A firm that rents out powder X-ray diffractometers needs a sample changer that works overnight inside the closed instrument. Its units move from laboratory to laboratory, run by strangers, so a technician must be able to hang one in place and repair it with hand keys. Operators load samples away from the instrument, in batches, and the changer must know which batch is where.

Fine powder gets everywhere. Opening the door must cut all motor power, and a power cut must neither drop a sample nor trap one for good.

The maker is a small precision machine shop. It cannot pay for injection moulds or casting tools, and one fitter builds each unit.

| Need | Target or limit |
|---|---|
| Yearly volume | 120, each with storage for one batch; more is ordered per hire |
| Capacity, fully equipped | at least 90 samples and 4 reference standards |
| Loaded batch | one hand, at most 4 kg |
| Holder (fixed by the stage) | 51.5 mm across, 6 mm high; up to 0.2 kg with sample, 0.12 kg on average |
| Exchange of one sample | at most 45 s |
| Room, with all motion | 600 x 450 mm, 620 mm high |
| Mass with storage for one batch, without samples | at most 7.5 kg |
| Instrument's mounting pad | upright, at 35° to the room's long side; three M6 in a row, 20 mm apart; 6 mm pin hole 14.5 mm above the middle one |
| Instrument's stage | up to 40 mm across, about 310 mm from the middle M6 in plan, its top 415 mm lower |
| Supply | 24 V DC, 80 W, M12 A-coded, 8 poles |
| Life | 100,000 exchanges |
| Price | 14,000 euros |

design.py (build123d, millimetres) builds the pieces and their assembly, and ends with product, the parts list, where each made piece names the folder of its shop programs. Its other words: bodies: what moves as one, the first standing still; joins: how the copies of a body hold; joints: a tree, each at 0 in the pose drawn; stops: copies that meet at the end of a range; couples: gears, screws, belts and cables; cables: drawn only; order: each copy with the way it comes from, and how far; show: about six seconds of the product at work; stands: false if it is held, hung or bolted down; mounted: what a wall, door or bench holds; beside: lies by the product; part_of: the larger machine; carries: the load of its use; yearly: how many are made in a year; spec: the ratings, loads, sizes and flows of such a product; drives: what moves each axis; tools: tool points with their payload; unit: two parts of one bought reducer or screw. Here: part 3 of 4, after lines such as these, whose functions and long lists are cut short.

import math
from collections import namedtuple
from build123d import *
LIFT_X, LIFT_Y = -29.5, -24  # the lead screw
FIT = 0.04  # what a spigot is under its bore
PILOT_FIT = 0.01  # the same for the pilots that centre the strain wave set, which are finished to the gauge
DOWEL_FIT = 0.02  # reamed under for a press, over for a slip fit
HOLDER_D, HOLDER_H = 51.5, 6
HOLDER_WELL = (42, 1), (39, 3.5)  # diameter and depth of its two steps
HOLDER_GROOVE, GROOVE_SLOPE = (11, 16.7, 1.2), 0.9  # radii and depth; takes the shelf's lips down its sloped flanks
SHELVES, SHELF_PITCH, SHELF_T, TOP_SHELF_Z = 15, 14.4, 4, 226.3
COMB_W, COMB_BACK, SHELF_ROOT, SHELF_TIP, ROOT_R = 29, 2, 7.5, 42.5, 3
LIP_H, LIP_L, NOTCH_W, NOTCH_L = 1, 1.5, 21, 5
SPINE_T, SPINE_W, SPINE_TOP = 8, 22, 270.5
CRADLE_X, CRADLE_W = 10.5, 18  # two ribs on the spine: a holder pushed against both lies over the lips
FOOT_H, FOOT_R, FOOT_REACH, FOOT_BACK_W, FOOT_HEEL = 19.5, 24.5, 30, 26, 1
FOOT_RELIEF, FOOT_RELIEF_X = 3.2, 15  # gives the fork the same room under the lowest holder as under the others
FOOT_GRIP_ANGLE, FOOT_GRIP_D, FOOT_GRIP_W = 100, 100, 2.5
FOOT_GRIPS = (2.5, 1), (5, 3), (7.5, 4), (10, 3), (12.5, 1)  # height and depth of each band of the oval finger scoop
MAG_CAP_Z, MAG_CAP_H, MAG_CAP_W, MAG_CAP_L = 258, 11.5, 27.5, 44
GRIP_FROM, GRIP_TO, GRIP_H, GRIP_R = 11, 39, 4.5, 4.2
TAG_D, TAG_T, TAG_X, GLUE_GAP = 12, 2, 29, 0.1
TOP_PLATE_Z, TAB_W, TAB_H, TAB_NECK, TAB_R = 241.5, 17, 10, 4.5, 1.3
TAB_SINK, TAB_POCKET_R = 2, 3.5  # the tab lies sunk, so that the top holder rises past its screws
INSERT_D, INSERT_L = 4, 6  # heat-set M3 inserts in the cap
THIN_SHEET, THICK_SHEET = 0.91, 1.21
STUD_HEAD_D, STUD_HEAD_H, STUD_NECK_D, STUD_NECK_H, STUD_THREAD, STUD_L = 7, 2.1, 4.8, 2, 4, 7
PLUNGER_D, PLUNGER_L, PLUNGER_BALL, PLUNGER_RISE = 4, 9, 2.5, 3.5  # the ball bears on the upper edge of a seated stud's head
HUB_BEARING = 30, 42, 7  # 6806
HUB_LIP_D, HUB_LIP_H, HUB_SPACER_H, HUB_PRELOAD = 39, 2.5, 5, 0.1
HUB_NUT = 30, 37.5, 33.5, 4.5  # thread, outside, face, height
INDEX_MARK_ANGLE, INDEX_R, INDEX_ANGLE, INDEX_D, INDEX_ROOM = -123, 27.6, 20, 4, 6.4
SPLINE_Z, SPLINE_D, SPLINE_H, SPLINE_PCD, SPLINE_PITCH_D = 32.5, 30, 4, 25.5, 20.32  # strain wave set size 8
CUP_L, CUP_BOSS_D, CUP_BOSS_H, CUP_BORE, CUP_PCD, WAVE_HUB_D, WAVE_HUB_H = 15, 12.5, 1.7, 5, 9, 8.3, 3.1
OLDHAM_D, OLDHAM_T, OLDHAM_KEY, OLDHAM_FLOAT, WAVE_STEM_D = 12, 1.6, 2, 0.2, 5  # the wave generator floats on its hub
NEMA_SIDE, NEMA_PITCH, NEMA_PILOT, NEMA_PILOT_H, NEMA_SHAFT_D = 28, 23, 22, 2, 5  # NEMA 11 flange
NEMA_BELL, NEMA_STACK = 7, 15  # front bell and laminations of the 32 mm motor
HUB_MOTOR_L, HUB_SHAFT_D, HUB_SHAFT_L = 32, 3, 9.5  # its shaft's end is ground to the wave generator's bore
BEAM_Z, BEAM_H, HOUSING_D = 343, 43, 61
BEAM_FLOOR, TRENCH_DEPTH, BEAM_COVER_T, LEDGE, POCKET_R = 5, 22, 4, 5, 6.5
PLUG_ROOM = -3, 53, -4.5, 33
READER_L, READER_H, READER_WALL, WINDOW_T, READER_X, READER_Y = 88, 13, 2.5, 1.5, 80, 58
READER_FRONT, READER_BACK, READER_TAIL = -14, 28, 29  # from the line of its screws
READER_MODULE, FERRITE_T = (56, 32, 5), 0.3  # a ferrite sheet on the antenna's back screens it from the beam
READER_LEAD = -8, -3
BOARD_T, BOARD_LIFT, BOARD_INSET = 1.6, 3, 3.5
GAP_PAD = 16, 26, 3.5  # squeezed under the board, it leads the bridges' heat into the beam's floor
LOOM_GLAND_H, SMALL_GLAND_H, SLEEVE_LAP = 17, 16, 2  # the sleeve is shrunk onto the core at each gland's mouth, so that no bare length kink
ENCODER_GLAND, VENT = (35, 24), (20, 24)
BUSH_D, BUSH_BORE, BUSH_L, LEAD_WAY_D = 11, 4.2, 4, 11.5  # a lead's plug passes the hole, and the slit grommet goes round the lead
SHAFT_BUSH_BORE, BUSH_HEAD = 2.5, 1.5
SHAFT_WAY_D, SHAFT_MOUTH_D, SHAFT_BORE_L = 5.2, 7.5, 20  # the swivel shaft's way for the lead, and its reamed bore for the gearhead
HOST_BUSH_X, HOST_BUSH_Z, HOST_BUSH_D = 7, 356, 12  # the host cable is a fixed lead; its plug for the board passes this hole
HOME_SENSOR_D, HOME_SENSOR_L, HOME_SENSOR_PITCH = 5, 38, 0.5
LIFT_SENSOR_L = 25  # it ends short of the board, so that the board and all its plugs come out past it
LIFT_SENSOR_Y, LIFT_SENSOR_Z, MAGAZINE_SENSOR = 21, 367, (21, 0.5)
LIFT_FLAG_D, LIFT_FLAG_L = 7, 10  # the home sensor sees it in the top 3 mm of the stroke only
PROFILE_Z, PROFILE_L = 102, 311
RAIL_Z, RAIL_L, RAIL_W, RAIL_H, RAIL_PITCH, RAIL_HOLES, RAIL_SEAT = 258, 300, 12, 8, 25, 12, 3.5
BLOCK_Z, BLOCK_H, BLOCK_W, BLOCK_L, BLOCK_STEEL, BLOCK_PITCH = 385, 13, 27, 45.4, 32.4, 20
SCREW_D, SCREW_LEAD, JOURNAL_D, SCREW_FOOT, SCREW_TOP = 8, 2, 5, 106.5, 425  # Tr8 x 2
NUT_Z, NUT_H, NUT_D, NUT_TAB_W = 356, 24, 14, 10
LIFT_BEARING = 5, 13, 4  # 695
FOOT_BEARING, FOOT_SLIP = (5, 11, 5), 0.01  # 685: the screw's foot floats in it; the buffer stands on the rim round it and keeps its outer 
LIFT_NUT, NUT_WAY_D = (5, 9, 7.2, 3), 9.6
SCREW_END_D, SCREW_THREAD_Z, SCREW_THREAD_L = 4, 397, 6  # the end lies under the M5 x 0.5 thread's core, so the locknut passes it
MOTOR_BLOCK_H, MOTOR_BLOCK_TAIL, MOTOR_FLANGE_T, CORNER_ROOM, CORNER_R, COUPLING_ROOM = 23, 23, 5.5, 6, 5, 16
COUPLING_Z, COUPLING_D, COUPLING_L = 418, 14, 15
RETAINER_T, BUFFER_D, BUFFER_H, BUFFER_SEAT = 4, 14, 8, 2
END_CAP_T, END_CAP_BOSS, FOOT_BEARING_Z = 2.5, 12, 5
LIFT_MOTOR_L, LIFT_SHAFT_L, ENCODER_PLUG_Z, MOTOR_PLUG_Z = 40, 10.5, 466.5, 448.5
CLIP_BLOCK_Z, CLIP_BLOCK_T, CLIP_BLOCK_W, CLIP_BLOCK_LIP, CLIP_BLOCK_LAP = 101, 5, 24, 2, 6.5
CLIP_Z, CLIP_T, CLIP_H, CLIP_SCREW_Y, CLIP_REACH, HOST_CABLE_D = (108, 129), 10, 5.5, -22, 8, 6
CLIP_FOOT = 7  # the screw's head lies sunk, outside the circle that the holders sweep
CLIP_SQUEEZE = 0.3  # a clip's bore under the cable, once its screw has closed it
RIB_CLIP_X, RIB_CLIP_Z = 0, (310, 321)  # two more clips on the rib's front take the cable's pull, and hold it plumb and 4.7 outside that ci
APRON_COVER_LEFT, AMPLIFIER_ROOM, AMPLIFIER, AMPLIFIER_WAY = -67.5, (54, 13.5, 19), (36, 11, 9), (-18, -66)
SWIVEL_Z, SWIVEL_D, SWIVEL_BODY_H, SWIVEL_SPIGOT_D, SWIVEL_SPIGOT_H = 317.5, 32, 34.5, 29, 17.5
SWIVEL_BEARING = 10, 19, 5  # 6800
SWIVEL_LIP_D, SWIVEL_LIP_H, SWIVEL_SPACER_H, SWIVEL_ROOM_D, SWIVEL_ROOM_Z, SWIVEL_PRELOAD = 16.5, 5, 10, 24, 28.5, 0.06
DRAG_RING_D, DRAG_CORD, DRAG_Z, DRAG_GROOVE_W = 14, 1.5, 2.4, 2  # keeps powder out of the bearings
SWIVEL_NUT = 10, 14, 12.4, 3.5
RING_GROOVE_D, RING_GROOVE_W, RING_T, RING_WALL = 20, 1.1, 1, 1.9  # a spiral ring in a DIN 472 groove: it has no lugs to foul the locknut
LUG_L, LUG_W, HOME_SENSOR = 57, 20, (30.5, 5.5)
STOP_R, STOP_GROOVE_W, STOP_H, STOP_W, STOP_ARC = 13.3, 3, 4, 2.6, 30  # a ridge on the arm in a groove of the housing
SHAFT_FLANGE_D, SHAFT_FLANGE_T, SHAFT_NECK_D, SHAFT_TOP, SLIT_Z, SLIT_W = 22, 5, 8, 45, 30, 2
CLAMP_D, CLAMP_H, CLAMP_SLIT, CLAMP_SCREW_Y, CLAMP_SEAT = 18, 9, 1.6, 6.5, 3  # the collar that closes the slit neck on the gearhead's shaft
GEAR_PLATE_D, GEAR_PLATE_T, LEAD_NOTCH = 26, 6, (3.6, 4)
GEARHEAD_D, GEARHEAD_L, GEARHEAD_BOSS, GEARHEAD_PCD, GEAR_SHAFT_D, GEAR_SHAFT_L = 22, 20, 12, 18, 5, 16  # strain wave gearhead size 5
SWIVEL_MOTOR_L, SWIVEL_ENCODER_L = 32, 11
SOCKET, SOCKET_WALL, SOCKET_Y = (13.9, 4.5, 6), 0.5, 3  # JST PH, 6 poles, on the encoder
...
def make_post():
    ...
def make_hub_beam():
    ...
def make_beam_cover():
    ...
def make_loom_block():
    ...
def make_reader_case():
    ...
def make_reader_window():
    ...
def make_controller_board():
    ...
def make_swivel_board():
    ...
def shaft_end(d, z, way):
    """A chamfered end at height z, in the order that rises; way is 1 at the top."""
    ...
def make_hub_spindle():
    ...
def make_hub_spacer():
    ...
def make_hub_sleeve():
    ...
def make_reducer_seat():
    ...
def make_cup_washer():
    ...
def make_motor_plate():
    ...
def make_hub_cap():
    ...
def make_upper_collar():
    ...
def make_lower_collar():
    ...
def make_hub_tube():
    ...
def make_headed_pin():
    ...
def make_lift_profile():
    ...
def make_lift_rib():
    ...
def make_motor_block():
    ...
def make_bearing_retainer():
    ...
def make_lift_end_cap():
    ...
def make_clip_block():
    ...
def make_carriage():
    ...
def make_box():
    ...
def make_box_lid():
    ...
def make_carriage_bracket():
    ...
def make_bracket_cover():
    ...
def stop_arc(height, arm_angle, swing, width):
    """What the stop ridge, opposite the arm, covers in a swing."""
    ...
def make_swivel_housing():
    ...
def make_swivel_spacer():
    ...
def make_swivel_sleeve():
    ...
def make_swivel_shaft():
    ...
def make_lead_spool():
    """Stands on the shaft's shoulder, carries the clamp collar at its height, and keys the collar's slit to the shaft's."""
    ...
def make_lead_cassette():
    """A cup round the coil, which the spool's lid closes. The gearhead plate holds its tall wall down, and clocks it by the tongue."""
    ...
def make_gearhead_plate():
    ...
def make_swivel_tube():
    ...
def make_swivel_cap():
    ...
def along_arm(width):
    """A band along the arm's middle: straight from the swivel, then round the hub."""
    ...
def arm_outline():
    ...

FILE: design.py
def make_arm():
    start, end, width, depth = ARM_POCKET
    with BuildPart() as arm:
        extrude(arm_outline(), ARM_H, UP)
        block(-SWIVEL_D, ARM_ROOT_L, -SWIVEL_D, SWIVEL_D, ARM_ROOT_H, ARM_H, Mode.SUBTRACT)  # passes under the swivel housing
        with Locations((0, 0, ARM_ROOT_H)):
            bore(SHAFT_FLANGE_D, 0, SHAFT_FLANGE_T)
        extrude(stop_arc(ARM_ROOT_H, 0, 0, STOP_W), STOP_H, UP)
        extrude(along_arm(ARM_CHANNEL_W), ARM_CHANNEL_H, UP, mode=Mode.SUBTRACT)
        with BuildSketch():
            panel(start, end, -width / 2, width / 2, 3.5)
        extrude(amount=depth, mode=Mode.SUBTRACT)
        with BuildSketch(Plane(ARM_AT.inverse() * EYE_AT).offset(EYE_H)):  # open toward the holder
            panel(-EYE_L / 2 - 1.5, 2 * EYE_L, -EYE_W / 2 - 0.3, EYE_W / 2 + 0.3, 2.2)
        extrude(amount=-ARM_H, mode=Mode.SUBTRACT)
        clear_holes(ARM_SCREWS, ARM_AT)
        tap_holes(ARM_COVER_SCREWS, ARM_AT)
        tap_holes(FORK_SCREWS, ARM_AT)
        tap_holes(EYE_SCREW, ARM_AT)
        dowel_holes(FORK_DOWELS, ARM_AT, tight=True)
    return arm.part


def make_arm_cover():
    with BuildPart() as cover:
        extrude(arm_outline(), THICK_SHEET, UP)
        for screws in (ARM_SCREWS, ARM_COVER_SCREWS, FORK_SCREWS):
            clear_holes(screws, ARM_COVER_AT)
        dowel_holes(FORK_DOWELS._replace(d=METRIC[FORK_DOWELS.d].clear - DOWEL_FIT), ARM_COVER_AT, tight=False)
    return cover.part


FORK_SEAT = [(0, FORK_T), (FORK_SEAT_R, FORK_T), (FORK_SEAT_R, FORK_T + FORK_WALL), (FORK_SEAT_R + FORK_SLOPE, FORK_T + FORK_RIM), (0, FORK_T + FORK_RIM)]


def make_fork():
    with BuildPart() as fork:
        with BuildSketch() as plan:
            Circle(FORK_R)
            with PolarLocations(FORK_TINE + FORK_R, 1, FORK_SKEW + 180):
                Rectangle(2 * FORK_R, 2 * FORK_R, mode=Mode.SUBTRACT)
            panel(0, TANG_L, -TANG_W / 2, TANG_W / 2, 2)
            fillet(corners(plan, (FORK_SEAT_R, TANG_W / 2), (FORK_SEAT_R, -TANG_W / 2)), 3.5)
            with BuildLine() as way:  # the gap straddles a shelf, and follows the arc about the swivel on which the stage passes through it
                CenterArc(polar(REACH, FORK_SKEW + 90), REACH, FORK_SKEW - 90, -math.degrees(FORK_R / REACH))
            SlotArc(way.wire(), STAGE_D + 2 * STAGE_CLEAR, mode=Mode.SUBTRACT)
        extrude(amount=FORK_T + FORK_RIM)
        with BuildSketch(Plane.XY.offset(FORK_T)):
            Circle(2 * TANG_L)
            Circle(FORK_R, mode=Mode.SUBTRACT)
        extrude(amount=FORK_RIM, mode=Mode.SUBTRACT)
        revolve(section(FORK_SEAT), Axis.Z, mode=Mode.SUBTRACT)
        clear_holes(FORK_SCREWS, FORK_AT)
        dowel_holes(FORK_DOWELS, FORK_AT, tight=False)
    return fork.part


# ---------------------------------------------------------------- magazine and holder
def make_magazine_spine():
    with BuildPart() as spine:
        block(0, SPINE_T, -SPINE_W / 2, SPINE_W / 2, 0, SPINE_TOP - FOOT_H)
        block(SPINE_T, CRADLE_X, -SPINE_W / 2, SPINE_W / 2, 0, TOP_SHELF_Z + HOLDER_H - FOOT_H)
        block(SPINE_T, CRADLE_X, -CRADLE_W / 2, CRADLE_W / 2, 0, SPINE_TOP, Mode.SUBTRACT)
        with BuildSketch(Plane.YZ.offset(SPINE_T)):
            with Locations((0, TOP_PLATE_Z - TAB_H / 2 - FOOT_H)):
                RectangleRounded(CRADLE_W, TAB_H + 2 * TAB_POCKET_R, TAB_POCKET_R)
        extrude(amount=-TAB_SINK, mode=Mode.SUBTRACT)
        tap_holes(COMB_SCREWS, SPINE_AT)
        tap_holes(FOOT_SCREWS, SPINE_AT, only=slice(1))
        tap_holes(TOP_PLATE_SCREWS, SPINE_AT, through=4)
        tap_holes(Fixing(CAP, STUD_THREAD, STUD_L, STUD_SEATS), SPINE_AT, through=2)
        clear_holes(MAG_CAP_SCREWS, SPINE_AT)
    return spine.part


def shelf_gap():
    """The room above one shelf, seen from the side, with the ramp up to its lip."""
    gap, run = SHELF_PITCH - SHELF_T, math.sqrt(ROOT_R**2 - (ROOT_R - LIP_H) ** 2)
    with BuildSketch() as room:
        panel(SHELF_ROOT, SHELF_TIP - LIP_L - run + ROOT_R, 0, gap, ROOT_R)
        panel(SHELF_ROOT + 2 * ROOT_R, SHELF_TIP + 1, LIP_H, gap)
    return room.sketch


def make_shelf_comb():
    top = TOP_SHELF_Z - FOOT_H
    with BuildPart() as comb:
        with BuildSketch(Plane.XZ):
            panel(COMB_BACK, SHELF_TIP, 0, top + LIP_H)
            with Locations(*[(0, top - k * SHELF_PITCH) for k in range(SHELVES)]):
                add(shelf_gap(), mode=Mode.SUBTRACT)
            panel(0, SHELF_ROOT + 2 * ROOT_R, top, top + LIP_H, mode=Mode.SUBTRACT)
        extrude(amount=COMB_W / 2, both=True)
        block(0, CRADLE_X, -SPINE_W / 2 - 0.02, SPINE_W / 2 + 0.02, 0, top + LIP_H, Mode.SUBTRACT)  # the spine lies here
        block(SHELF_TIP - NOTCH_L, SHELF_TIP, -NOTCH_W / 2, NOTCH_W / 2, 0, top + LIP_H, Mode.SUBTRACT)  # forks the shelves
        clear_holes(COMB_SCREWS, SPINE_AT)
        tap_holes(FOOT_SCREWS, SPINE_AT, through=1, only=slice(1, 2))
        with seen_from(SPINE_AT, FOOT_GRUB.seats):
            bore(FOOT_GRUB.d, -2, FOOT_GRUB.length + FOOT_SCREWS.d / 2)
    return comb.part


def foot_grip(side, z, depth):
    """The centre of a finger groove's arc."""
    x, y = polar(FOOT_R + FOOT_GRIP_D / 2 - depth, side * FOOT_GRIP_ANGLE)
    return FOOT_REACH + x, y, z


def make_magazine_foot():
    reach = math.hypot(FOOT_REACH + FOOT_HEEL, FOOT_BACK_W / 2)
    flank = math.degrees(math.atan2(FOOT_BACK_W / 2, -FOOT_REACH - FOOT_HEEL) - math.acos(FOOT_R / reach))
    x, y = polar(FOOT_R, flank)
    with BuildPart() as foot:
        with BuildSketch():
            with BuildLine():
                Polyline((FOOT_REACH + x, y), (-FOOT_HEEL, FOOT_BACK_W / 2), (-FOOT_HEEL, -FOOT_BACK_W / 2), (FOOT_REACH + x, -y))
                CenterArc((FOOT_REACH, 0), FOOT_R, -flank, 2 * flank)
            make_face()
        extrude(amount=FOOT_H, dir=UP)
        with BuildSketch(Plane.XY.offset(FOOT_H)) as relief:  # round the comb
            panel(FOOT_RELIEF_X, 3 * FOOT_R, -2 * FOOT_R, 2 * FOOT_R)
            panel(0, SHELF_TIP, -COMB_W / 2, COMB_W / 2, mode=Mode.SUBTRACT)
            fillet(corners(relief, (FOOT_RELIEF_X, COMB_W / 2), (FOOT_RELIEF_X, -COMB_W / 2)), POCKET_R)
        extrude(amount=-FOOT_RELIEF, mode=Mode.SUBTRACT)
        with Locations(*[foot_grip(side, *groove) for side in (1, -1) for groove in FOOT_GRIPS]):
            Cylinder(FOOT_GRIP_D / 2, FOOT_GRIP_W, align=ABOVE, mode=Mode.SUBTRACT)
        clear_holes(FOOT_SCREWS, MAGAZINE_AT, sunk=FOOT_H)
    return foot.part


def make_magazine_cap():
    with BuildPart() as cap:
        with BuildSketch() as plan:
            panel(0.5, MAG_CAP_L, -MAG_CAP_W / 2, MAG_CAP_W / 2)
            fillet(corners(plan, (MAG_CAP_L, MAG_CAP_W), (MAG_CAP_L, -MAG_CAP_W)), 12)
        extrude(amount=MAG_CAP_H)
        with BuildSketch(Plane.XZ):  # finger grip
            panel(GRIP_FROM, GRIP_TO, -GRIP_H, GRIP_H, GRIP_R)
        extrude(amount=MAG_CAP_W, both=True, mode=Mode.SUBTRACT)
        block(0, SPINE_T, -SPINE_W / 2 - 0.05, SPINE_W / 2 + 0.05, 0, MAG_CAP_H, Mode.SUBTRACT)
        with Locations((TAG_X, 0, MAG_CAP_H)):
            bore(TAG_D + GLUE_GAP, 0, TAG_T)
        with seen_from(MAG_CAP_AT, INSERT_SEATS):
            bore(INSERT_D, 0, INSERT_L + 1.5)
    return cap.part


TOP_PLATE_L, TOP_PLATE_R = SHELF_TIP - SPINE_T + TAB_SINK, 3


def make_top_plate():
    with BuildPart() as plate:
        with BuildSketch(Plane.XZ) as side:
            Polygon((0, -TAB_H), (THICK_SHEET, -TAB_H), (THICK_SHEET, -THICK_SHEET), (TAB_NECK, -THICK_SHEET), (TAB_NECK, 0), (0, 0), align=None)
            fillet(corners(side, (THICK_SHEET, -THICK_SHEET)), TAB_R)
            fillet(corners(side, (0, 0)), TAB_R + THICK_SHEET)
        extrude(amount=TAB_W / 2, both=True)
        with BuildSketch():
            panel(TAB_NECK, TOP_PLATE_L, -COMB_W / 2, COMB_W / 2, TOP_PLATE_R)
        extrude(amount=-THICK_SHEET)
        clear_holes(TOP_PLATE_SCREWS, TOP_PLATE_AT)
    return plate.part


STUD_TOP, STUD_RELIEF = STUD_NECK_H + STUD_HEAD_H, (3, 1.5)
STUD_PROFILE = [(0, -STUD_L), *shaft_end(STUD_THREAD, -STUD_L, -1), (STUD_THREAD / 2, -STUD_RELIEF[1]), (STUD_RELIEF[0] / 2, -STUD_RELIEF[1]), (STUD_RELIEF[0] / 2, 0), (STUD_NECK_D / 2, 0),
                (STUD_NECK_D / 2, STUD_NECK_H), (STUD_HEAD_D / 2, STUD_NECK_H + (STUD_HEAD_D - STUD_NECK_D) / 2),  # the cone that finds its way behind the lip
                *shaft_end(STUD_HEAD_D, STUD_TOP, 1), (0, STUD_TOP)]
STUD_SLOT = 1


def make_hanging_stud():
    with BuildPart() as stud:
        revolve(section(STUD_PROFILE), Axis.Z)
        with Locations((0, 0, STUD_TOP)):
            Box(STUD_HEAD_D + 1, STUD_SLOT, STUD_SLOT, align=BELOW, mode=Mode.SUBTRACT)
    return stud.part


HOLDER_PROFILE = [(0, 0), *shaft_end(HOLDER_D, 0, -1), *shaft_end(HOLDER_D, HOLDER_H, 1), (HOLDER_WELL[0][0] / 2, HOLDER_H), (HOLDER_WELL[0][0] / 2, HOLDER_H - HOLDER_WELL[0][1]),
                  (HOLDER_WELL[1][0] / 2, HOLDER_H - HOLDER_WELL[0][1]), (HOLDER_WELL[1][0] / 2, HOLDER_H - HOLDER_WELL[1][1]), (0, HOLDER_H - HOLDER_WELL[1][1])]


def make_sample_holder():
    inner, outer, depth = HOLDER_GROOVE
    with BuildPart() as holder:
        revolve(section(HOLDER_PROFILE), Axis.Z)
        revolve(section([(inner - GROOVE_SLOPE, 0), (outer + GROOVE_SLOPE, 0), (outer, GROOVE_SLOPE), (outer, depth), (inner, depth), (inner, GROOVE_SLOPE)]), Axis.Z, mode=Mode.SUBTRACT)
    return holder.part


# ---------------------------------------------------------------- bought parts
def make_fixing(fixing):
    """A standard screw or dowel."""
    standard, d, length, _ = fixing
    r, tip = d / 2, 0.12 * d
    shank = [(0, -length), (r - tip, -length), (r, tip - length)]
    with BuildPart() as part:
        if standard == DOWEL:
            Cylinder(r, length, align=ABOVE)
            chamfer(part.edges().filter_by(GeomType.CIRCLE), 0.1 * d)
            return part.part
        head, key = METRIC[d].head / 2, METRIC[d].key
        top, outline, key = {
            CAP: (d, [(r, 0), (head, 0), (head, 0.9 * d), (head - 0.08 * d, d)], key),
            SUNK: (0, [(r, -0.62 * d), (1.12 * d, 0)], 0.64 * d),
            BUTTON: (0.55 * d, [(r, 0), (0.95 * d, 0), (0.95 * d, 0.08 * d), (0.86 * d, 0.22 * d), (0.66 * d, 0.42 * d), (0.42 * d, 0.55 * d)], 0.64 * d),
            PAN: (0.8 * d, [(r, 0), (d, 0), (d, 0.35 * d), (0.86 * d, 0.62 * d), (0.6 * d, 0.8 * d)], 0),
            GRUB: (0, [(r, 0)], 0.48 * d),
        }[standard]
        revolve(section([*shank, *outline, (0, top)]), Axis.Z)
        with BuildSketch(Plane.XY.offset(top)):
            if key:
                RegularPolygon(key / 2, 6, major_radius=False)
            else:
                Rectangle(1.1 * d, 0.25 * d)
                Rectangle(0.25 * d, 1.1 * d)
        extrude(amount=-0.45 * d, mode=Mode.SUBTRACT)
    return part.part


def make_sleeve(bore_d, outside, height):
    with BuildPart() as sleeve:
        Cylinder(outside / 2, height, align=ABOVE)
        bore(bore_d, -height, 0)
    return sleeve.part


def make_inner_ring(bearing):
    d, outside, width = bearing
    with BuildPart() as inner:
        add(make_sleeve(d, d + 0.32 * (outside - d), width))
        chamfer(inner.edges().filter_by(GeomType.CIRCLE).group_by(SortBy.RADIUS)[0], 0.2)
    return inner.part


def make_outer_ring(bearing):
    d, outside, width = bearing
    with BuildPart() as outer:
        add(make_sleeve(d + 0.37 * (outside - d), outside, width))
        chamfer(outer.edges().filter_by(GeomType.CIRCLE).group_by(SortBy.RADIUS)[-1], 0.3)
    return outer.part


def make_locknut(sizes):
    """Slotted, with a face that bears on the inner ring only."""
    d, outside, face, height = sizes
    with BuildPart() as nut:
        revolve(section([(d / 2, 0), (face / 2, 0), (face / 2, 0.4), (outside / 2, 0.4), (outside / 2, height), (d / 2, height)]), Axis.Z)
        with PolarLocations(outside / 2, 4):
            Box((outside - d) * 0.4, outside / 7, 3 * height, mode=Mode.SUBTRACT)
    return nut.part


def make_retaining_ring():
    with BuildPart() as clip:
        add(make_sleeve(RING_GROOVE_D - 2 * RING_WALL, RING_GROOVE_D, RING_T))
        block(-2.5, 2.5, -RING_GROOVE_D, 0, RING_T / 2, RING_T, Mode.SUBTRACT)  # between the ends of its two turns
    return clip.part


def make_clamp_collar():
    screw = METRIC[CLAMP_SCREW.d]
    with BuildPart() as collar:
        add(make_sleeve(SHAFT_NECK_D, CLAMP_D, CLAMP_H))
        block(-CLAMP_SLIT / 2, CLAMP_SLIT / 2, 0, CLAMP_D, 0, CLAMP_H, Mode.SUBTRACT)
        with seen_from(CLAMP_AT, CLAMP_SCREW.seats):
            bore(screw.counterbore, -CLAMP_D, 0)
            bore(screw.clear, 0, CLAMP_SEAT)
            bore(CLAMP_SCREW.d, 0, CLAMP_D)
    return collar.part


def make_lead_pad():
    with BuildPart() as pad:
        Box(PAD, PAD_T, PAD)
    return pad.part


def make_gap_pad():
    with BuildPart() as pad:
        Box(*GAP_PAD, align=ABOVE)
    return pad.part


def make_insert():
    with BuildPart() as insert:
        Cylinder(INSERT_D / 2, INSERT_L, align=BELOW)
        bore(MAG_CAP_SCREWS.d, 0, INSERT_L)
    return insert.part


def make_drag_ring():
    with BuildPart() as seal:
        Torus((DRAG_RING_D + DRAG_CORD) / 2, DRAG_CORD / 2)
    return seal.part


def make_circular_spline():
    with BuildPart() as spline:
        add(make_sleeve(1.002 * SPLINE_PITCH_D, SPLINE_D, SPLINE_H))
        chamfer(spline.edges().filter_by(GeomType.CIRCLE).group_by(SortBy.RADIUS)[-1], 0.3)
        with PolarLocations(SPLINE_PCD / 2, len(SPLINE_SCREWS.seats)):
            bore(2.2, -SPLINE_H, 0)
    return spline.part


def make_flexspline():
    r, wall, boss, top = 0.4965 * SPLINE_PITCH_D, 0.35, CUP_BOSS_D / 2, CUP_L + SPLINE_H
    with BuildPart() as cup:
        revolve(section([(CUP_BORE / 2, 0), (boss, 0), (boss, 0.15), (r - 1, 0.15), (r, 1.15), (r, top), (r - wall, top), (r - wall, 1.3), (r - 1.15, 0.5), (boss, 0.5), (boss, CUP_BOSS_H), (CUP_BORE / 2, CUP_BOSS_H)]), Axis.Z)
        with PolarLocations(CUP_PCD / 2, len(CUP_SCREWS.seats)):
            bore(2.2, -CUP_BOSS_H, 0)
    return cup.part


def oldham_keys(angle, inner, outer, play=0):
    """Two opposite keys of the Oldham coupling, or their slots."""
    with BuildSketch(Plane.XY.offset(SPLINE_H - OLDHAM_T)) as keys:
        with PolarLocations((inner + outer) / 4, 2, angle):
            Rectangle((outer - inner) / 2, OLDHAM_KEY + play)
    return keys.sketch


def make_wave_generator():
    race, r, stem, room = 0.41 * SPLINE_PITCH_D, 0.475 * SPLINE_PITCH_D, WAVE_STEM_D / 2 + OLDHAM_FLOAT, OLDHAM_D / 2 + OLDHAM_FLOAT
    with BuildPart() as plug:
        revolve(section([(stem, 0), (r, 0), (r, SPLINE_H - 0.3), (race + 0.6, SPLINE_H - 0.3), (race + 0.6, SPLINE_H / 2), (race - 0.6, SPLINE_H / 2), (race - 0.6, SPLINE_H - 0.3),
                         (room, SPLINE_H - 0.3), (room, SPLINE_H - OLDHAM_T), (stem, SPLINE_H - OLDHAM_T)]), Axis.Z)
        with Locations((0, 0, SPLINE_H / 2 + 0.3)):
            with PolarLocations(race, 17):
                Sphere(0.75)
        extrude(oldham_keys(0, WAVE_HUB_D + 2 * OLDHAM_FLOAT, OLDHAM_D + 1), OLDHAM_T - 0.3)
    return plug.part


def make_oldham_disc():
    with BuildPart() as disc:
        with BuildSketch(Plane.XY.offset(SPLINE_H - OLDHAM_T)):
            Circle(OLDHAM_D / 2)
            Circle(WAVE_STEM_D / 2 + OLDHAM_FLOAT, mode=Mode.SUBTRACT)
        extrude(amount=OLDHAM_T)
        extrude(oldham_keys(0, WAVE_HUB_D, OLDHAM_D + 1, PILOT_FIT), OLDHAM_T, mode=Mode.SUBTRACT)
        extrude(oldham_keys(90, HUB_SHAFT_D, WAVE_HUB_D, PILOT_FIT), OLDHAM_T, mode=Mode.SUBTRACT)
    return disc.part


def make_wave_hub():
    shaft, stem, head, top = HUB_SHAFT_D / 2, WAVE_STEM_D / 2, WAVE_HUB_D / 2, SPLINE_H + WAVE_HUB_H
    with BuildPart() as hub:
        revolve(section([(shaft, -0.6), (head, -0.6), (head, -0.05), (stem, -0.05), (stem, SPLINE_H), (head, SPLINE_H), (head, top), (shaft, top)]), Axis.Z)  # with its retaining ring
        extrude(oldham_keys(90, WAVE_STEM_D - 1, WAVE_HUB_D - 2 * OLDHAM_FLOAT), OLDHAM_T)
        tap_holes(WAVE_GRUB, HUB_AT * Pos(0, 0, SPLINE_Z), through=0.5)
    return hub.part


def make_stepper(length, sockets=(), fit=FIT):
    """A NEMA 11 x 32 stepper; a longer one has an encoder in its rear bell. The flange lies on z = 0 and the shaft points down."""
    with BuildPart() as motor:
        with BuildSketch():
            RectangleRounded(NEMA_SIDE, NEMA_SIDE, 3)
        extrude(amount=length)
        chamfer(motor.faces().sort_by(Axis.Z)[-1].edges(), 0.8)
        with BuildSketch(Plane.XY.offset(NEMA_BELL + NEMA_STACK)):  # the joint of laminations and rear bell
            Rectangle(2 * NEMA_SIDE, 2 * NEMA_SIDE)
            RectangleRounded(NEMA_SIDE - 0.5, NEMA_SIDE - 0.5, 2.75, mode=Mode.SUBTRACT)
        extrude(amount=0.3, mode=Mode.SUBTRACT)
        Cylinder((NEMA_PILOT - fit) / 2, NEMA_PILOT_H, align=BELOW)
        bore(NEMA_SHAFT_D + 0.2, -length + 5, NEMA_PILOT_H)
        with GridLocations(NEMA_PITCH, NEMA_PITCH, 2, 2):
            bore(2.5, -4, 0)
        for z in sockets:  # M8 x 1
            with Locations(spot(NEMA_SIDE / 2, 0, z, RIGHT)):
                Cylinder(4, 7, align=ABOVE)
    return motor.part


def make_motor_shaft(d, out, inside, flat, way, root_d=0):
    with BuildPart() as shaft:
        revolve(section([(0, -out), (d / 2 - 0.3, -out), (d / 2, 0.3 - out), (d / 2, inside), (0, inside)]), Axis.Z)
        if root_d:
            with Locations((0, 0, inside)):
                Cylinder(root_d / 2, inside + NEMA_PILOT_H, align=BELOW)
        with Locations((way * (d - flat), 0, -NEMA_PILOT_H - 0.5)):
            Box(d, d, out, align=BELOW, mode=Mode.SUBTRACT)
    return shaft.part


def make_gearmotor():
    r, can, boss = GEARHEAD_D / 2, GEARHEAD_L + SWIVEL_MOTOR_L, GEAR_PLATE_T - 0.5
    width, depth, height = SOCKET
    with BuildPart() as motor:
        revolve(section([(0, -boss), (GEARHEAD_BOSS / 2 - 0.02, -boss), (GEARHEAD_BOSS / 2 - 0.02, 0), (r, 0), (r, GEARHEAD_L - 0.5), (r - 0.5, GEARHEAD_L), (r, GEARHEAD_L + 0.5), (r, can),
                         (r - 1, can), (r - 1, GEARMOTOR_L), (0, GEARMOTOR_L)]), Axis.Z)
        bore(GEAR_SHAFT_D + 0.2, -10.2, boss)
        with PolarLocations(GEARHEAD_PCD / 2, len(GEARHEAD_SCREWS.seats), 45):
            bore(GEARHEAD_SCREWS.d, -5, 0)
        with Locations((0, SOCKET_Y, GEARMOTOR_L + height)):
            Box(width, depth, height, align=BELOW)
            Box(width - 2 * SOCKET_WALL, depth - 2 * SOCKET_WALL, height - 1.5, align=BELOW, mode=Mode.SUBTRACT)
    return motor.part


def make_swivel_plug():
    width, depth, height = SOCKET
    with BuildPart() as plug:
        Box(width, depth, 2, align=ABOVE)
        Box(width - 2 * SOCKET_WALL, depth - 2 * SOCKET_WALL + FIT, height - 1.5, align=BELOW)  # its friction lock
    return plug.part


def make_flat_lead_coupler():
    length, width, height = COUPLER
    with BuildPart() as coupler:
        Box(length, width, height, align=ABOVE)
        block(-1.5, 1.5, -width / 2, 0, height / 2 - 0.2, height / 2 + 0.2, Mode.SUBTRACT)
    return coupler.part


def rail_section(play):
    w, waist, h = RAIL_W / 2 + play, RAIL_W / 2 - 1 + play, RAIL_H
    half = [(w, -play), (w, 0.45 * h), (waist, 0.58 * h), (waist, 0.68 * h), (w, 0.8 * h), (w, h + play)]
    with BuildSketch() as plan:
        Polygon(*half, *[(-x, y) for x, y in half[::-1]], align=None)
    return plan.sketch


RAIL_AT, BLOCK_AT = Pos(LIFT_X, RAIL_Y, RAIL_Z), Pos(LIFT_X, RAIL_Y, BLOCK_Z)


def make_rail():
    with BuildPart() as rail:
        extrude(rail_section(0), RAIL_L / 2, both=True)
        clear_holes(RAIL_SCREWS, RAIL_AT, sunk=RAIL_H)
    return rail.part


def make_rail_block():
    with BuildPart() as runner:
        block(-BLOCK_W / 2, BLOCK_W / 2, 3, BLOCK_H, -BLOCK_STEEL / 2, BLOCK_STEEL / 2)
        block(0.4 - BLOCK_W / 2, BLOCK_W / 2 - 0.4, 3, BLOCK_H - 0.5, -BLOCK_L / 2, BLOCK_L / 2)  # end caps with wipers
        extrude(rail_section(0.1), BLOCK_L, both=True, mode=Mode.SUBTRACT)
        with seen_from(BLOCK_AT, BLOCK_SCREWS.seats):
            bore(BLOCK_SCREWS.d, 0, BLOCK_SCREWS.length + 0.5)
    return runner.part


def make_lead_screw():
    low, high, top = PROFILE_Z + END_CAP_BOSS - 1 - SCREW_FOOT, SCREW_BEARING_Z - SCREW_FOOT, SCREW_TOP - SCREW_FOOT
    step = SCREW_THREAD_Z + SCREW_THREAD_L - SCREW_FOOT
    with BuildPart() as screw:
        revolve(section([(0, 0), *shaft_end(JOURNAL_D - FOOT_SLIP, 0, -1), ((JOURNAL_D - FOOT_SLIP) / 2, low), (SCREW_D / 2, low + 1.5), (SCREW_D / 2, high - 1), (LIFT_NUT[2] / 2, high - 0.6), (LIFT_NUT[2] / 2, high),
                         (JOURNAL_D / 2, high), (JOURNAL_D / 2, step), (SCREW_END_D / 2, step + 0.5), *shaft_end(SCREW_END_D, top, 1), (0, top)]), Axis.Z)
        block(-SCREW_D, 0.5 - SCREW_END_D / 2, -SCREW_D, SCREW_D, top - 7, top, Mode.SUBTRACT)
    return screw.part


NUT_AT = LIFT_AT * Pos(0, 0, NUT_Z)


def make_lead_nut():
    with BuildPart() as nut:
        with BuildSketch():
            Circle(NUT_D / 2)
            panel(WEB_X - LIFT_X, 0, -NUT_TAB_W / 2, NUT_TAB_W / 2)
            Circle(SCREW_D / 2 + 0.05, mode=Mode.SUBTRACT)
        extrude(amount=NUT_H)
        with seen_from(NUT_AT, NUT_SCREWS.seats):
            bore(NUT_SCREWS.d, 0, NUT_SCREWS.length + 1.5)
    return nut.part


COUPLING_AT = LIFT_AT * Pos(0, 0, COUPLING_Z)


def make_coupling():
    with BuildPart() as coupling:
        add(make_sleeve(SCREW_END_D, COUPLING_D, COUPLING_L))
        with Locations((0, 0, COUPLING_L)):
            bore(NEMA_SHAFT_D, 0, COUPLING_L / 2 + 0.2)
        for k in (-1, 0, 1):  # the beams
            with Locations((0, (-1) ** k * 4, COUPLING_L / 2 + 1.2 * k)):
                Box(2 * COUPLING_D, COUPLING_D, 0.4, mode=Mode.SUBTRACT)
        with seen_from(COUPLING_AT, COUPLING_GRUBS.seats):
            bore(COUPLING_GRUBS.d, -1, COUPLING_GRUBS.length + 1)
    return coupling.part


def make_barrel_sensor(d, length, nut=0):
    """Its face lies on z = 0 and its lead leaves at the bottom."""
    with BuildPart() as sensor:
        Cylinder(d / 2, length, align=BELOW)
        chamfer(sensor.edges().filter_by(GeomType.CIRCLE), 0.3)
        if nut:
            with BuildSketch(Plane.XY.offset(-nut)):
                RegularPolygon(d / 2 + 1, 6, major_radius=False)
            extrude(amount=3)
    return sensor.part


def make_sensor_nut():
    with BuildPart() as nut:
        with BuildSketch():
            RegularPolygon(4, 6, major_radius=False)
            Circle(HOME_SENSOR_D / 2, mode=Mode.SUBTRACT)
        extrude(amount=2.5)
    return nut.part


def make_index_sensor():
    with BuildPart() as sensor:
        Cylinder(INDEX_D / 2, BEAM_H + 1, align=ABOVE)
        with BuildSketch(Plane.XY.offset(BEAM_H + 0.3)):  # the angled lead outlet
            panel(-2.8, 4, -3, 5, 1.5)
        extrude(amount=8.5)
        chamfer(sensor.faces().sort_by(Axis.Z)[-1].edges(), 0.8)
    return sensor.part


def make_holder_sensor():
    with BuildPart() as sensor:
        with BuildSketch():
            RectangleRounded(EYE_L, EYE_W, 1.5)
        extrude(amount=EYE_H)
        with Locations(spot(EYE_L / 2, 0, EYE_LENS_Z, RIGHT)):
            Cylinder(1.8, 0.6, align=ABOVE)
        clear_holes(EYE_SCREW, EYE_AT)
    return sensor.part


def make_amplifier():
    with BuildPart() as amplifier:
        with BuildSketch():
            RectangleRounded(*AMPLIFIER[:2], 1.5)
        extrude(amount=AMPLIFIER[2])
        clear_holes(AMPLIFIER_SCREWS, AMPLIFIER_AT)
    return amplifier.part

def make_reader_module():
    length, width, height = READER_MODULE
    with BuildPart() as module:
        with Locations((0, (READER_FRONT + READER_BACK) / 2, 0)):
            Box(length, width, BOARD_T + FERRITE_T, align=ABOVE)
        with Locations(READER_LEAD):
            Box(20, 14, height, align=ABOVE)
    return module.part


def make_tag():
    with BuildPart() as tag:
        Cylinder(TAG_D / 2, TAG_T, align=ABOVE)
    return tag.part


def make_ball_plunger():
    with BuildPart() as plunger:
        Cylinder(PLUNGER_D / 2, PLUNGER_L, align=BELOW)
        chamfer(plunger.edges().filter_by(GeomType.CIRCLE), 0.3)
        Box(PLUNGER_D, 0.6, 1.2, mode=Mode.SUBTRACT)
        with Locations((0, 0, 0.8 - PLUNGER_BALL / 2)):
            Sphere(PLUNGER_BALL / 2)
    return plunger.part


def make_gland(thread, flats, height, cable):
    r = flats / 2
    with BuildPart() as gland:
        with BuildSketch(Plane.XZ):
            with BuildLine():
                Polyline((cable / 2 + 0.6, height), (cable / 2, height), (cable / 2, -5), (thread / 2 - 0.5, -5), (thread / 2, -4.5), (thread / 2, 0), (r - 1.2, 0), (r - 1.2, 0.32 * height), (r - 0.2, 0.32 * height), (r - 0.2, 0.75 * height))
                RadiusArc((r - 0.2, 0.75 * height), (cable / 2 + 0.6, height), -0.45 * flats)
            make_face()
        revolve(axis=Axis.Z)
        for start, end in ((0, 0.22), (0.32, 0.68)):
            with BuildSketch(Plane.XY.offset(start * height)):
                RegularPolygon(r, 6, major_radius=False)
                Circle(thread / 2 - 0.5, mode=Mode.SUBTRACT)
            extrude(amount=(end - start) * height)
    return gland.part


def make_bush(hole, bore_d):
    r = hole / 2
    with BuildPart() as bush:
        revolve(section([(bore_d / 2, -BUSH_L), (r + 0.1, -BUSH_L), (r + 0.1, 0), (r + 1, 0), (r + 0.5, BUSH_HEAD), (bore_d / 2, BUSH_HEAD)]), Axis.Z)
    return bush.part


def make_vent():
    with BuildPart() as vent:
        revolve(section([(0, -BEAM_COVER_T), (2.5, -BEAM_COVER_T), (2.5, 0), (3.5, 0), (3.5, 5), (2, 5), (2, 8.5), (0, 8.5)]), Axis.Z)
    return vent.part


def make_plug_nut(thread, outside, length):
    """The knurled coupling nut of a cable plug."""
    with BuildPart() as nut:
        with BuildSketch():
            Circle(outside / 2)
            with PolarLocations(outside / 2, 16):
                Circle(0.4, mode=Mode.SUBTRACT)
        extrude(amount=length)
        bore(thread, -7, 0)
    return nut.part


def make_plug_grip(d, length):
    with BuildPart() as grip:
        revolve(section([(0, 0), (d / 2, 0), (d / 2, 0.3 * length), (0.4 * d, 0.85 * length), (0.46 * d, 0.9 * length), (0.46 * d, 0.96 * length), (0.3 * d, length), (0, length)]), Axis.Z)
    return grip.part


def make_angled_plug(thread, d, reach, drop, boot):
    """It goes on along -z, and its cable leaves along -y."""
    with BuildPart() as plug:
        Cylinder(d / 2, reach, align=ABOVE)
        with BuildSketch(Plane.XZ.offset(-d / 2 - 0.2)):
            with Locations((0, reach)):
                RectangleRounded(d + 0.4, d, 3)
        extrude(amount=d / 2 + drop - boot)
        with Locations(spot(0, boot - drop - 0.2, reach, FRONT)):
            Cone(0.34 * d, 0.28 * d, boot + 0.2, align=(Align.CENTER, Align.CENTER, Align.MIN))
        bore(thread, -7, 0)
    return plug.part


def make_cable_clip():
    """As its screw has closed it round the cable."""
    with BuildPart() as clip:
        with BuildSketch():
            panel(0, CLIP_T, -CLIP_REACH - 5, 4, 2)
            with Locations((CLIP_T / 2, -CLIP_REACH)):
                Circle((HOST_CABLE_D - CLIP_SQUEEZE) / 2, mode=Mode.SUBTRACT)
            panel(CLIP_FOOT, CLIP_T, -3, 4, mode=Mode.SUBTRACT)
            panel(CLIP_T / 2 - 0.2, CLIP_T / 2 + 0.2, -CLIP_REACH, -CLIP_H / 2, mode=Mode.SUBTRACT)  # the parting, shut under the screw
        extrude(amount=CLIP_H / 2, both=True)
        with Locations(spot(CLIP_T, 0, 0, RIGHT)):
            bore(METRIC[3].clear, 0, CLIP_T)
    return clip.part


def placed(fixing):
    part = make_fixing(fixing)
    return [seat * Pos(0, 0, -fixing.length / 2 if fixing.standard == DOWEL else 0) * part for seat in fixing.seats]


def copies(part, places):
    return [place * part for place in places]


ENCODER_PLUG_AT = spot(LIFT_X + NEMA_SIDE / 2 + 1, LIFT_Y, ENCODER_PLUG_Z, RIGHT)
MOTOR_PLUG_AT = Plane(origin=(LIFT_X + NEMA_SIDE / 2 + 0.5, LIFT_Y, MOTOR_PLUG_Z), x_dir=BACK, z_dir=RIGHT).location
FLOOR_PLUG_AT = spot(-84, 246, 7.5, LEFT)
HUB_BEARING_PLACES = [HUB_AT * Pos(0, 0, z) for z in (HUB_LIP_H, UPPER_BEARING_Z)]
SWIVEL_BEARING_PLACES = [SWIVEL_AT * Pos(0, 0, z) for z in (SWIVEL_LIP_H, SWIVEL_STACK - SWIVEL_BEARING[2])]
HUB_INNER_PLACES = [HUB_BEARING_PLACES[0], HUB_BEARING_PLACES[1] * Pos(0, 0, -HUB_PRELOAD)]
SWIVEL_INNER_PLACES = [SWIVEL_BEARING_PLACES[0], SWIVEL_BEARING_PLACES[1] * Pos(0, 0, -SWIVEL_PRELOAD)]
LIFT_BEARING_PLACES = [LIFT_AT * Pos(0, 0, z) for z in (SCREW_BEARING_Z, SCREW_BEARING_Z + LIFT_BEARING[2])]
FOOT_BEARING_AT = PROFILE_AT * Pos(0, 0, FOOT_BEARING_Z)
BUFFER_PLACES = [RETAINER_AT * Pos(0, 0, BUFFER_SEAT - BUFFER_H), PROFILE_AT * Pos(0, 0, END_CAP_BOSS - BUFFER_SEAT)]
CLIP_PLACES = [*(Pos(LIFT_FACE + CLIP_BLOCK_T, CLIP_SCREW_Y, z) for z in CLIP_Z), *(Pos(RIB_CLIP_X - CLIP_REACH, RIB_FRONT, z) * Rot(180, 0, 90) for z in RIB_CLIP_Z)]
BOARD_SPACER_PLACES = [seat * Pos(0, 0, -BOARD_T - BOARD_LIFT) for seat in CONTROLLER_SCREWS.seats + SWIVEL_BOARD_SCREWS.seats]

if __name__ == "__main__":
    assembly = Compound(children=[
        BEAM_AT * make_hub_beam(),  # Hub beam-1
        POST_AT * make_post(),  # Post-1
        BRACKET_AT * make_mounting_bracket(),  # Mounting bracket-1
        BEAM_COVER_AT * make_beam_cover(),  # Beam cover-1
        LOOM_BLOCK_AT * make_loom_block(),  # Loom block-1
        CONTROLLER_AT * make_controller_board(),  # Controller board-1
        *copies(make_sleeve(2.7, 5, BOARD_LIFT), BOARD_SPACER_PLACES),  # Board spacer
        GAP_PAD_AT * make_gap_pad(),  # Gap pad-1
        READER_AT * make_reader_case(),  # Reader case-1
        READER_AT * Pos(0, 0, -WINDOW_T) * make_reader_window(),  # Reader window-1
        READER_AT * make_reader_module(),  # RFID reader-1
        spot(*MAGAZINE_SENSOR, BEAM_Z - 16, DOWN) * make_barrel_sensor(8, 30, 16),  # Magazine sensor-1
        LIFT_SENSOR_AT * make_barrel_sensor(HOME_SENSOR_D, LIFT_SENSOR_L),  # Short home sensor-1
        SWIVEL_SENSOR_AT * make_barrel_sensor(HOME_SENSOR_D, HOME_SENSOR_L),  # Home sensor-1
        *copies(make_sensor_nut(), [spot(PLUG_ROOM[0], LIFT_SENSOR_Y, LIFT_SENSOR_Z, RIGHT), SWIVEL_AT * Pos(*HOME_SENSOR, SWIVEL_BODY_H)]),  # Sensor nut
        INDEX_AT * make_index_sensor(),  # Index sensor-1
        HOST_BUSH_AT * make_bush(HOST_BUSH_D, HOST_CABLE_D),  # Host bush-1
        FLOOR_PLUG_AT * make_plug_nut(12, 14.5, 12),  # Host plug nut-1
        FLOOR_PLUG_AT * Pos(0, 0, 12) * make_plug_grip(14.5, 30),  # Host plug grip-1
        LOOM_GLAND_AT * make_gland(12, 14, LOOM_GLAND_H, 6.5),  # Loom gland-1
        *copies(make_gland(8, 10, SMALL_GLAND_H, 5.2), SMALL_GLAND_SEATS),  # Small gland
        *copies(make_bush(BUSH_D, BUSH_BORE), BUSH_SEATS),  # Cable bush
        SWIVEL_AT * spot(0, 0, SHAFT_FLANGE_Z + BUSH_HEAD, DOWN) * make_bush(SHAFT_WAY_D, SHAFT_BUSH_BORE),  # Shaft bush-1
        Pos(*VENT, BEAM_TOP) * make_vent(),  # Vent plug-1
        *copies(make_outer_ring(HUB_BEARING), HUB_BEARING_PLACES),  # Hub bearing outer
        *copies(make_inner_ring(HUB_BEARING), HUB_INNER_PLACES),  # Hub bearing inner
        HUB_AT * Pos(0, 0, UPPER_BEARING_Z - HUB_SPACER_H) * make_hub_spacer(),  # Hub spacer-1
        HUB_AT * Pos(0, 0, UPPER_BEARING_Z - HUB_SPACER_H) * make_hub_sleeve(),  # Hub sleeve-1
        HUB_AT * make_hub_spindle(),  # Hub spindle-1
        SEAT_AT * Pos(0, 0, -HUB_PRELOAD) * make_locknut(HUB_NUT),  # Hub locknut-1
        SEAT_AT * make_reducer_seat(),  # Reducer seat-1
        HUB_AT * Pos(0, 0, SPLINE_Z) * make_circular_spline(),  # Circular spline-1
        HUB_AT * Pos(0, 0, CUP_Z) * make_flexspline(),  # Flexspline-1
        HUB_AT * Pos(0, 0, SPLINE_Z) * make_wave_generator(),  # Wave generator-1
        HUB_AT * Pos(0, 0, SPLINE_Z) * make_oldham_disc(),  # Oldham disc-1
        HUB_AT * Pos(0, 0, SPLINE_Z) * make_wave_hub(),  # Wave hub-1
        CUP_WASHER_AT * make_cup_washer(),  # Cup washer-1
        MOTOR_PLATE_AT * make_motor_plate(),  # Motor plate-1
        HUB_MOTOR_AT * make_stepper(HUB_MOTOR_L, fit=PILOT_FIT),  # Hub motor-1
        HUB_MOTOR_AT * make_motor_shaft(HUB_SHAFT_D, HUB_SHAFT_L, HUB_MOTOR_L - 5.2, 0.3, 1, NEMA_SHAFT_D),  # Hub motor shaft-1
        HUB_CAP_AT * make_hub_cap(),  # Hub cap-1
        UPPER_COLLAR_AT * make_upper_collar(),  # Upper collar-1
        TUBE_AT * make_hub_tube(),  # Hub tube-1
        LOWER_COLLAR_AT * make_lower_collar(),  # Lower collar-1
        PIN_AT * make_headed_pin(),  # Headed pin-1
        *copies(make_ball_plunger(), PLUNGER_SEATS),  # Ball plunger
        PROFILE_AT * make_lift_profile(),  # Lift profile-1
        RIB_AT * make_lift_rib(),  # Lift rib-1
        RAIL_AT * make_rail(),  # Rail-1
        BLOCK_AT * make_rail_block(),  # Rail block-1
        LIFT_AT * Pos(0, 0, SCREW_FOOT) * make_lead_screw(),  # Lead screw-1
        NUT_AT * make_lead_nut(),  # Lead nut-1
        *copies(make_outer_ring(LIFT_BEARING), LIFT_BEARING_PLACES),  # Lift bearing outer
        *copies(make_inner_ring(LIFT_BEARING), LIFT_BEARING_PLACES),  # Lift bearing inner
        FOOT_BEARING_AT * make_outer_ring(FOOT_BEARING),  # Foot bearing outer-1
        FOOT_BEARING_AT * make_inner_ring(FOOT_BEARING),  # Foot bearing inner-1
        LIFT_BEARING_PLACES[1] * Pos(0, 0, LIFT_BEARING[2]) * make_locknut(LIFT_NUT),  # Lift locknut-1
        RETAINER_AT * make_bearing_retainer(),  # Bearing retainer-1
        *copies(make_sleeve(SCREW_D + 1, BUFFER_D, BUFFER_H), BUFFER_PLACES),  # Buffer
        MOTOR_BLOCK_AT * make_motor_block(),  # Motor block-1
        COUPLING_AT * make_coupling(),  # Coupling-1
        LIFT_MOTOR_AT * make_stepper(LIFT_MOTOR_L, [z - PROFILE_TOP - MOTOR_BLOCK_H for z in (ENCODER_PLUG_Z, MOTOR_PLUG_Z)]),  # Lift motor-1
        LIFT_MOTOR_AT * make_motor_shaft(NEMA_SHAFT_D, LIFT_SHAFT_L, LIFT_MOTOR_L - 5.2, 0.5, -1),  # Lift motor shaft-1
        ENCODER_PLUG_AT * make_plug_nut(8, 9.8, 13),  # Encoder plug nut-1
        ENCODER_PLUG_AT * Pos(0, 0, 13) * make_plug_grip(9, 23),  # Encoder plug grip-1
        MOTOR_PLUG_AT * make_angled_plug(8, 13, 14.5, 31, 15.5),  # Motor plug-1
        PROFILE_AT * make_lift_end_cap(),  # Lift end cap-1
        CLIP_BLOCK_AT * make_clip_block(),  # Clip block-1
        *copies(make_cable_clip(), CLIP_PLACES),  # Cable clip
        CARRIAGE_AT * make_carriage(),  # Carriage-1
        FLAG_SCREW.seats[0] * Pos(0, 0, -LIFT_FLAG_L) * make_sleeve(3.2, LIFT_FLAG_D, LIFT_FLAG_L),  # Lift flag-1
        BOX_AT * make_box(),  # Box-1
        LID_AT * make_box_lid(),  # Box lid-1
        SWIVEL_BOARD_AT * make_swivel_board(),  # Swivel board-1
        APRON_AT * make_carriage_bracket(),  # Carriage bracket-1
        APRON_COVER_AT * make_bracket_cover(),  # Bracket cover-1
        AMPLIFIER_AT * make_amplifier(),  # Sensor amplifier-1
        SWIVEL_AT * make_swivel_housing(),  # Swivel housing-1
        *copies(make_outer_ring(SWIVEL_BEARING), SWIVEL_BEARING_PLACES),  # Swivel bearing outer
        *copies(make_inner_ring(SWIVEL_BEARING), SWIVEL_INNER_PLACES),  # Swivel bearing inner
        SWIVEL_BEARING_PLACES[0] * Pos(0, 0, SWIVEL_BEARING[2]) * make_swivel_spacer(),  # Swivel spacer-1
        SWIVEL_BEARING_PLACES[0] * Pos(0, 0, SWIVEL_BEARING[2]) * make_swivel_sleeve(),  # Swivel sleeve-1
        SWIVEL_AT * Pos(0, 0, SWIVEL_STACK) * make_retaining_ring(),  # Retaining ring-1
        SWIVEL_AT * make_swivel_shaft(),  # Swivel shaft-1
        SWIVEL_AT * Pos(0, 0, DRAG_Z) * make_drag_ring(),  # Drag ring-1
        SWIVEL_AT * Pos(0, 0, SWIVEL_STACK - SWIVEL_PRELOAD) * make_locknut(SWIVEL_NUT),  # Swivel locknut-1
        SWIVEL_AT * make_lead_cassette(),  # Lead cassette-1
        SWIVEL_AT * make_lead_spool(),  # Lead spool-1
        *copies(make_lead_pad(), [SWIVEL_AT * place for place in PAD_PLACES]),  # Lead pad
        CLAMP_AT * make_clamp_collar(),  # Clamp collar-1
        GEAR_PLATE_AT * make_gearhead_plate(),  # Gearhead plate-1
        GEARHEAD_AT * make_gearmotor(),  # Swivel gearmotor-1
        GEARHEAD_AT * make_motor_shaft(GEAR_SHAFT_D, GEAR_SHAFT_L, 10, 0.4, -1),  # Swivel gearmotor shaft-1
        SWIVEL_PLUG_AT * make_swivel_plug(),  # Swivel plug-1
        COUPLER_AT * make_flat_lead_coupler(),  # Flat lead coupler-1
        SWIVEL_TUBE_AT * make_swivel_tube(),  # Swivel tube-1
        SWIVEL_CAP_AT * make_swivel_cap(),  # Swivel cap-1
        ARM_AT * make_arm(),  # Arm-1
        ARM_COVER_AT * make_arm_cover(),  # Arm cover-1
        FORK_AT * make_fork(),  # Fork-1
        EYE_AT * make_holder_sensor(),  # Holder sensor-1
        MAGAZINE_AT * make_magazine_foot(),  # Magazine foot-1
        SPINE_AT * make_magazine_spine(),  # Magazine spine-1
        SPINE_AT * make_shelf_comb(),  # Shelf comb-1
        TOP_PLATE_AT * make_top_plate(),  # Top plate-1
        MAG_CAP_AT * make_magazine_cap(),  # Magazine cap-1
        MAG_CAP_AT * Pos(TAG_X, 0, MAG_CAP_H - TAG_T) * make_tag(),  # RFID tag-1
        *copies(make_insert(), INSERT_SEATS),  # Cap insert
        *copies(make_hanging_stud(), STUD_SEATS),  # Hanging stud
        HOLDER_AT * make_sample_holder(),  # Sample holder-1
        *placed(HOST_SCREWS),  # Host screw
        *placed(HOST_PIN),  # Host pin
        *placed(BRACKET_SCREWS),  # Bracket screw
        *placed(BRACKET_DOWELS),  # Bracket dowel
        *placed(POST_SCREW),  # Post screw
        *placed(POST_DOWEL),  # Post dowel
        *placed(BEAM_COVER_SCREWS),  # Beam cover screw
        *placed(LOOM_BLOCK_SCREWS),  # Loom block screw
        *placed(CONTROLLER_SCREWS),  # Controller screw
        *placed(READER_SCREWS),  # Reader screw
        *placed(INDEX_GRUB),  # Index set screw
        *placed(SEAT_SCREWS),  # Seat screw
        *placed(SPLINE_SCREWS),  # Spline screw
        *placed(CUP_SCREWS),  # Cup screw
        *placed(CUP_PILOT),  # Cup pilot
        *placed(WAVE_GRUB),  # Wave set screw
        *placed(HUB_MOTOR_SCREWS),  # Hub motor screw
        *placed(MOTOR_PLATE_SCREWS),  # Motor plate screw
        *placed(HUB_CAP_SCREWS),  # Hub cap screw
        *placed(COLLAR_SCREWS),  # Collar screw
        *placed(TUBE_TOP_SCREWS),  # Tube top screw
        *placed(TUBE_FOOT_SCREWS),  # Tube foot screw
        *placed(TUBE_DOWELS),  # Tube dowel
        *placed(BLANKING_SCREW),  # Blanking screw
        *placed(SPINDLE_DOWEL),  # Spindle dowel
        *placed(RAIL_SCREWS),  # Rail screw
        *placed(PROFILE_SCREWS),  # Profile screw
        *placed(RIB_SCREWS),  # Rib screw
        *placed(RIB_DOWELS),  # Rib dowel
        *placed(MOTOR_BLOCK_SCREWS),  # Motor block screw
        *placed(LIFT_MOTOR_SCREWS),  # Lift motor screw
        *placed(COUPLING_GRUBS),  # Coupling set screw

        *placed(RETAINER_SCREWS),  # Retainer screw
        *placed(END_CAP_SCREWS),  # End cap screw
        *placed(CLIP_SCREWS),  # Clip screw
        *placed(RIB_CLIP_SCREWS),  # Rib clip screw
        *placed(BLOCK_SCREWS),  # Block screw
        *placed(NUT_SCREWS),  # Nut screw
        *placed(LUG_SCREWS),  # Lug screw
        *placed(LUG_DOWELS),  # Lug dowel
        *placed(FLAG_SCREW),  # Flag screw
        *placed(BOX_SCREWS),  # Box screw
        *placed(LID_SCREWS),  # Lid screw
        *placed(SWIVEL_BOARD_SCREWS),  # Swivel board screw
        *placed(APRON_SCREWS),  # Carriage bracket screw
        *placed(APRON_COVER_SCREWS),  # Bracket cover screw
        *placed(AMPLIFIER_SCREWS),  # Amplifier screw
        *placed(GEARHEAD_SCREWS),  # Gearhead screw
        *placed(CLAMP_SCREW),  # Clamp screw
        *placed(SWIVEL_TUBE_SCREWS),  # Swivel tube screw
        *placed(SWIVEL_CAP_SCREWS),  # Swivel cap screw
        *placed(ARM_SCREWS),  # Arm screw
        *placed(ARM_COVER_SCREWS),  # Arm cover screw
        *placed(FORK_SCREWS),  # Fork screw
        *placed(FORK_DOWELS),  # Fork dowel
        *placed(EYE_SCREW),  # Holder sensor screw
        *placed(COMB_SCREWS),  # Comb screw
        *placed(FOOT_SCREWS),  # Foot screw
        *placed(FOOT_GRUB),  # Foot set screw
        *placed(MAG_CAP_SCREWS),  # Magazine cap screw
        *placed(TOP_PLATE_SCREWS),  # Top plate screw
    ])

FIXINGS = {
    "Host screw": HOST_SCREWS, "Host pin": HOST_PIN, "Bracket screw": BRACKET_SCREWS, "Bracket dowel": BRACKET_DOWELS, "Post screw": POST_SCREW,
    "Post dowel": POST_DOWEL, "Beam cover screw": BEAM_COVER_SCREWS, "Controller screw": CONTROLLER_SCREWS, "Reader screw": READER_SCREWS,
    "Index set screw": INDEX_GRUB, "Seat screw": SEAT_SCREWS, "Spline screw": SPLINE_SCREWS, "Cup screw": CUP_SCREWS,
    "Cup pilot": CUP_PILOT, "Wave set screw": WAVE_GRUB, "Hub motor screw": HUB_MOTOR_SCREWS, "Motor plate screw": MOTOR_PLATE_SCREWS,
    "Hub cap screw": HUB_CAP_SCREWS, "Collar screw": COLLAR_SCREWS, "Tube top screw": TUBE_TOP_SCREWS, "Tube foot screw": TUBE_FOOT_SCREWS,
    "Rail screw": RAIL_SCREWS, "Profile screw": PROFILE_SCREWS, "Rib screw": RIB_SCREWS, "Rib dowel": RIB_DOWELS,
    "Motor block screw": MOTOR_BLOCK_SCREWS, "Lift motor screw": LIFT_MOTOR_SCREWS, "Coupling set screw": COUPLING_GRUBS, "Retainer screw": RETAINER_SCREWS,
    "End cap screw": END_CAP_SCREWS, "Clip screw": CLIP_SCREWS, "Block screw": BLOCK_SCREWS, "Nut screw": NUT_SCREWS,
    "Lug screw": LUG_SCREWS, "Lug dowel": LUG_DOWELS, "Box screw": BOX_SCREWS, "Lid screw": LID_SCREWS,
    "Swivel board screw": SWIVEL_BOARD_SCREWS, "Carriage bracket screw": APRON_SCREWS, "Bracket cover screw": APRON_COVER_SCREWS, "Amplifier screw": AMPLIFIER_SCREWS,
    "Gearhead screw": GEARHEAD_SCREWS, "Clamp screw": CLAMP_SCREW, "Swivel tube screw": SWIVEL_TUBE_SCREWS, "Swivel cap screw": SWIVEL_CAP_SCREWS,
    "Arm screw": ARM_SCREWS, "Arm cover screw": ARM_COVER_SCREWS, "Fork screw": FORK_SCREWS,
    "Fork dowel": FORK_DOWELS, "Holder sensor screw": EYE_SCREW, "Comb screw": COMB_SCREWS, "Foot screw": FOOT_SCREWS,
    "Magazine cap screw": MAG_CAP_SCREWS, "Top plate screw": TOP_PLATE_SCREWS, "Foot set screw": FOOT_GRUB,
    "Loom block screw": LOOM_BLOCK_SCREWS, "Tube dowel": TUBE_DOWELS, "Spindle dowel": SPINDLE_DOWEL, "Flag screw": FLAG_SCREW,
    "Rib clip screw": RIB_CLIP_SCREWS, "Blanking screw": BLANKING_SCREW,
}

# ---------------------------------------------------------------- the product
ALUMINIUM, STAINLESS, SHEET, ACETAL = "aluminium 6061-T6", "stainless steel 303", "stainless steel 304", "acetal (POM)"
FINISH = {ALUMINIUM: "aluminium", STAINLESS: "stainless steel", SHEET: "stainless steel", ACETAL: "black plastic"}
GREY_POWDER, WHITE_POWDER, PLATED = "#c9c9cf paint", "#dcdde2 paint", "chrome"


def made(name, material, finish=None, **more):
    return name, {"folder": name.lower().replace(" ", "_"), "material": material, "finish": finish or FINISH[material], **more}


def bought(name, sold_as, material, finish, grams, *threads, **more):
    return name, {"bought": sold_as, "material": material, "finish": finish, "grams": grams, **({"threads": list(threads)} if threads else {}), **more}


def standard(name, fixing):
    size = f"{fixing.d}x{fixing.length}"
    return name, {"bought": f"{fixing.standard} {size if fixing.standard == DOWEL else 'M' + size}", "finish": "stainless steel", **({"hosted": True} if fixing is HOST_SCREWS else {})}


def xyz(place, x=0, y=0, z=0):
    return [round(v, 3) for v in (place * Pos(x, y, z)).position]


def thread(male, d, pitch, start, end, place=Pos()):
    return {"male": male, "d": d, "pitch": pitch, "from": xyz(place, z=start), "to": xyz(place, z=end)}


def tapped(screws, frame, start, end):
    return [thread(False, screws.d, METRIC[screws.d].pitch, -start, -end, frame.inverse() * seat) for seat in screws.seats]


def named(name, *numbers):
    """Copies by number; all of them for a screw or dowel."""
    return [f"{name}-{n}" for n in numbers or range(1, len(FIXINGS[name].seats) + 1 if name in FIXINGS else 2)]


def all_of(*names):
    return [copy for name in names for copy in named(name)]


def bearing(name, *numbers):
    return named(f"{name} bearing outer", *numbers) + named(f"{name} bearing inner", *numbers)
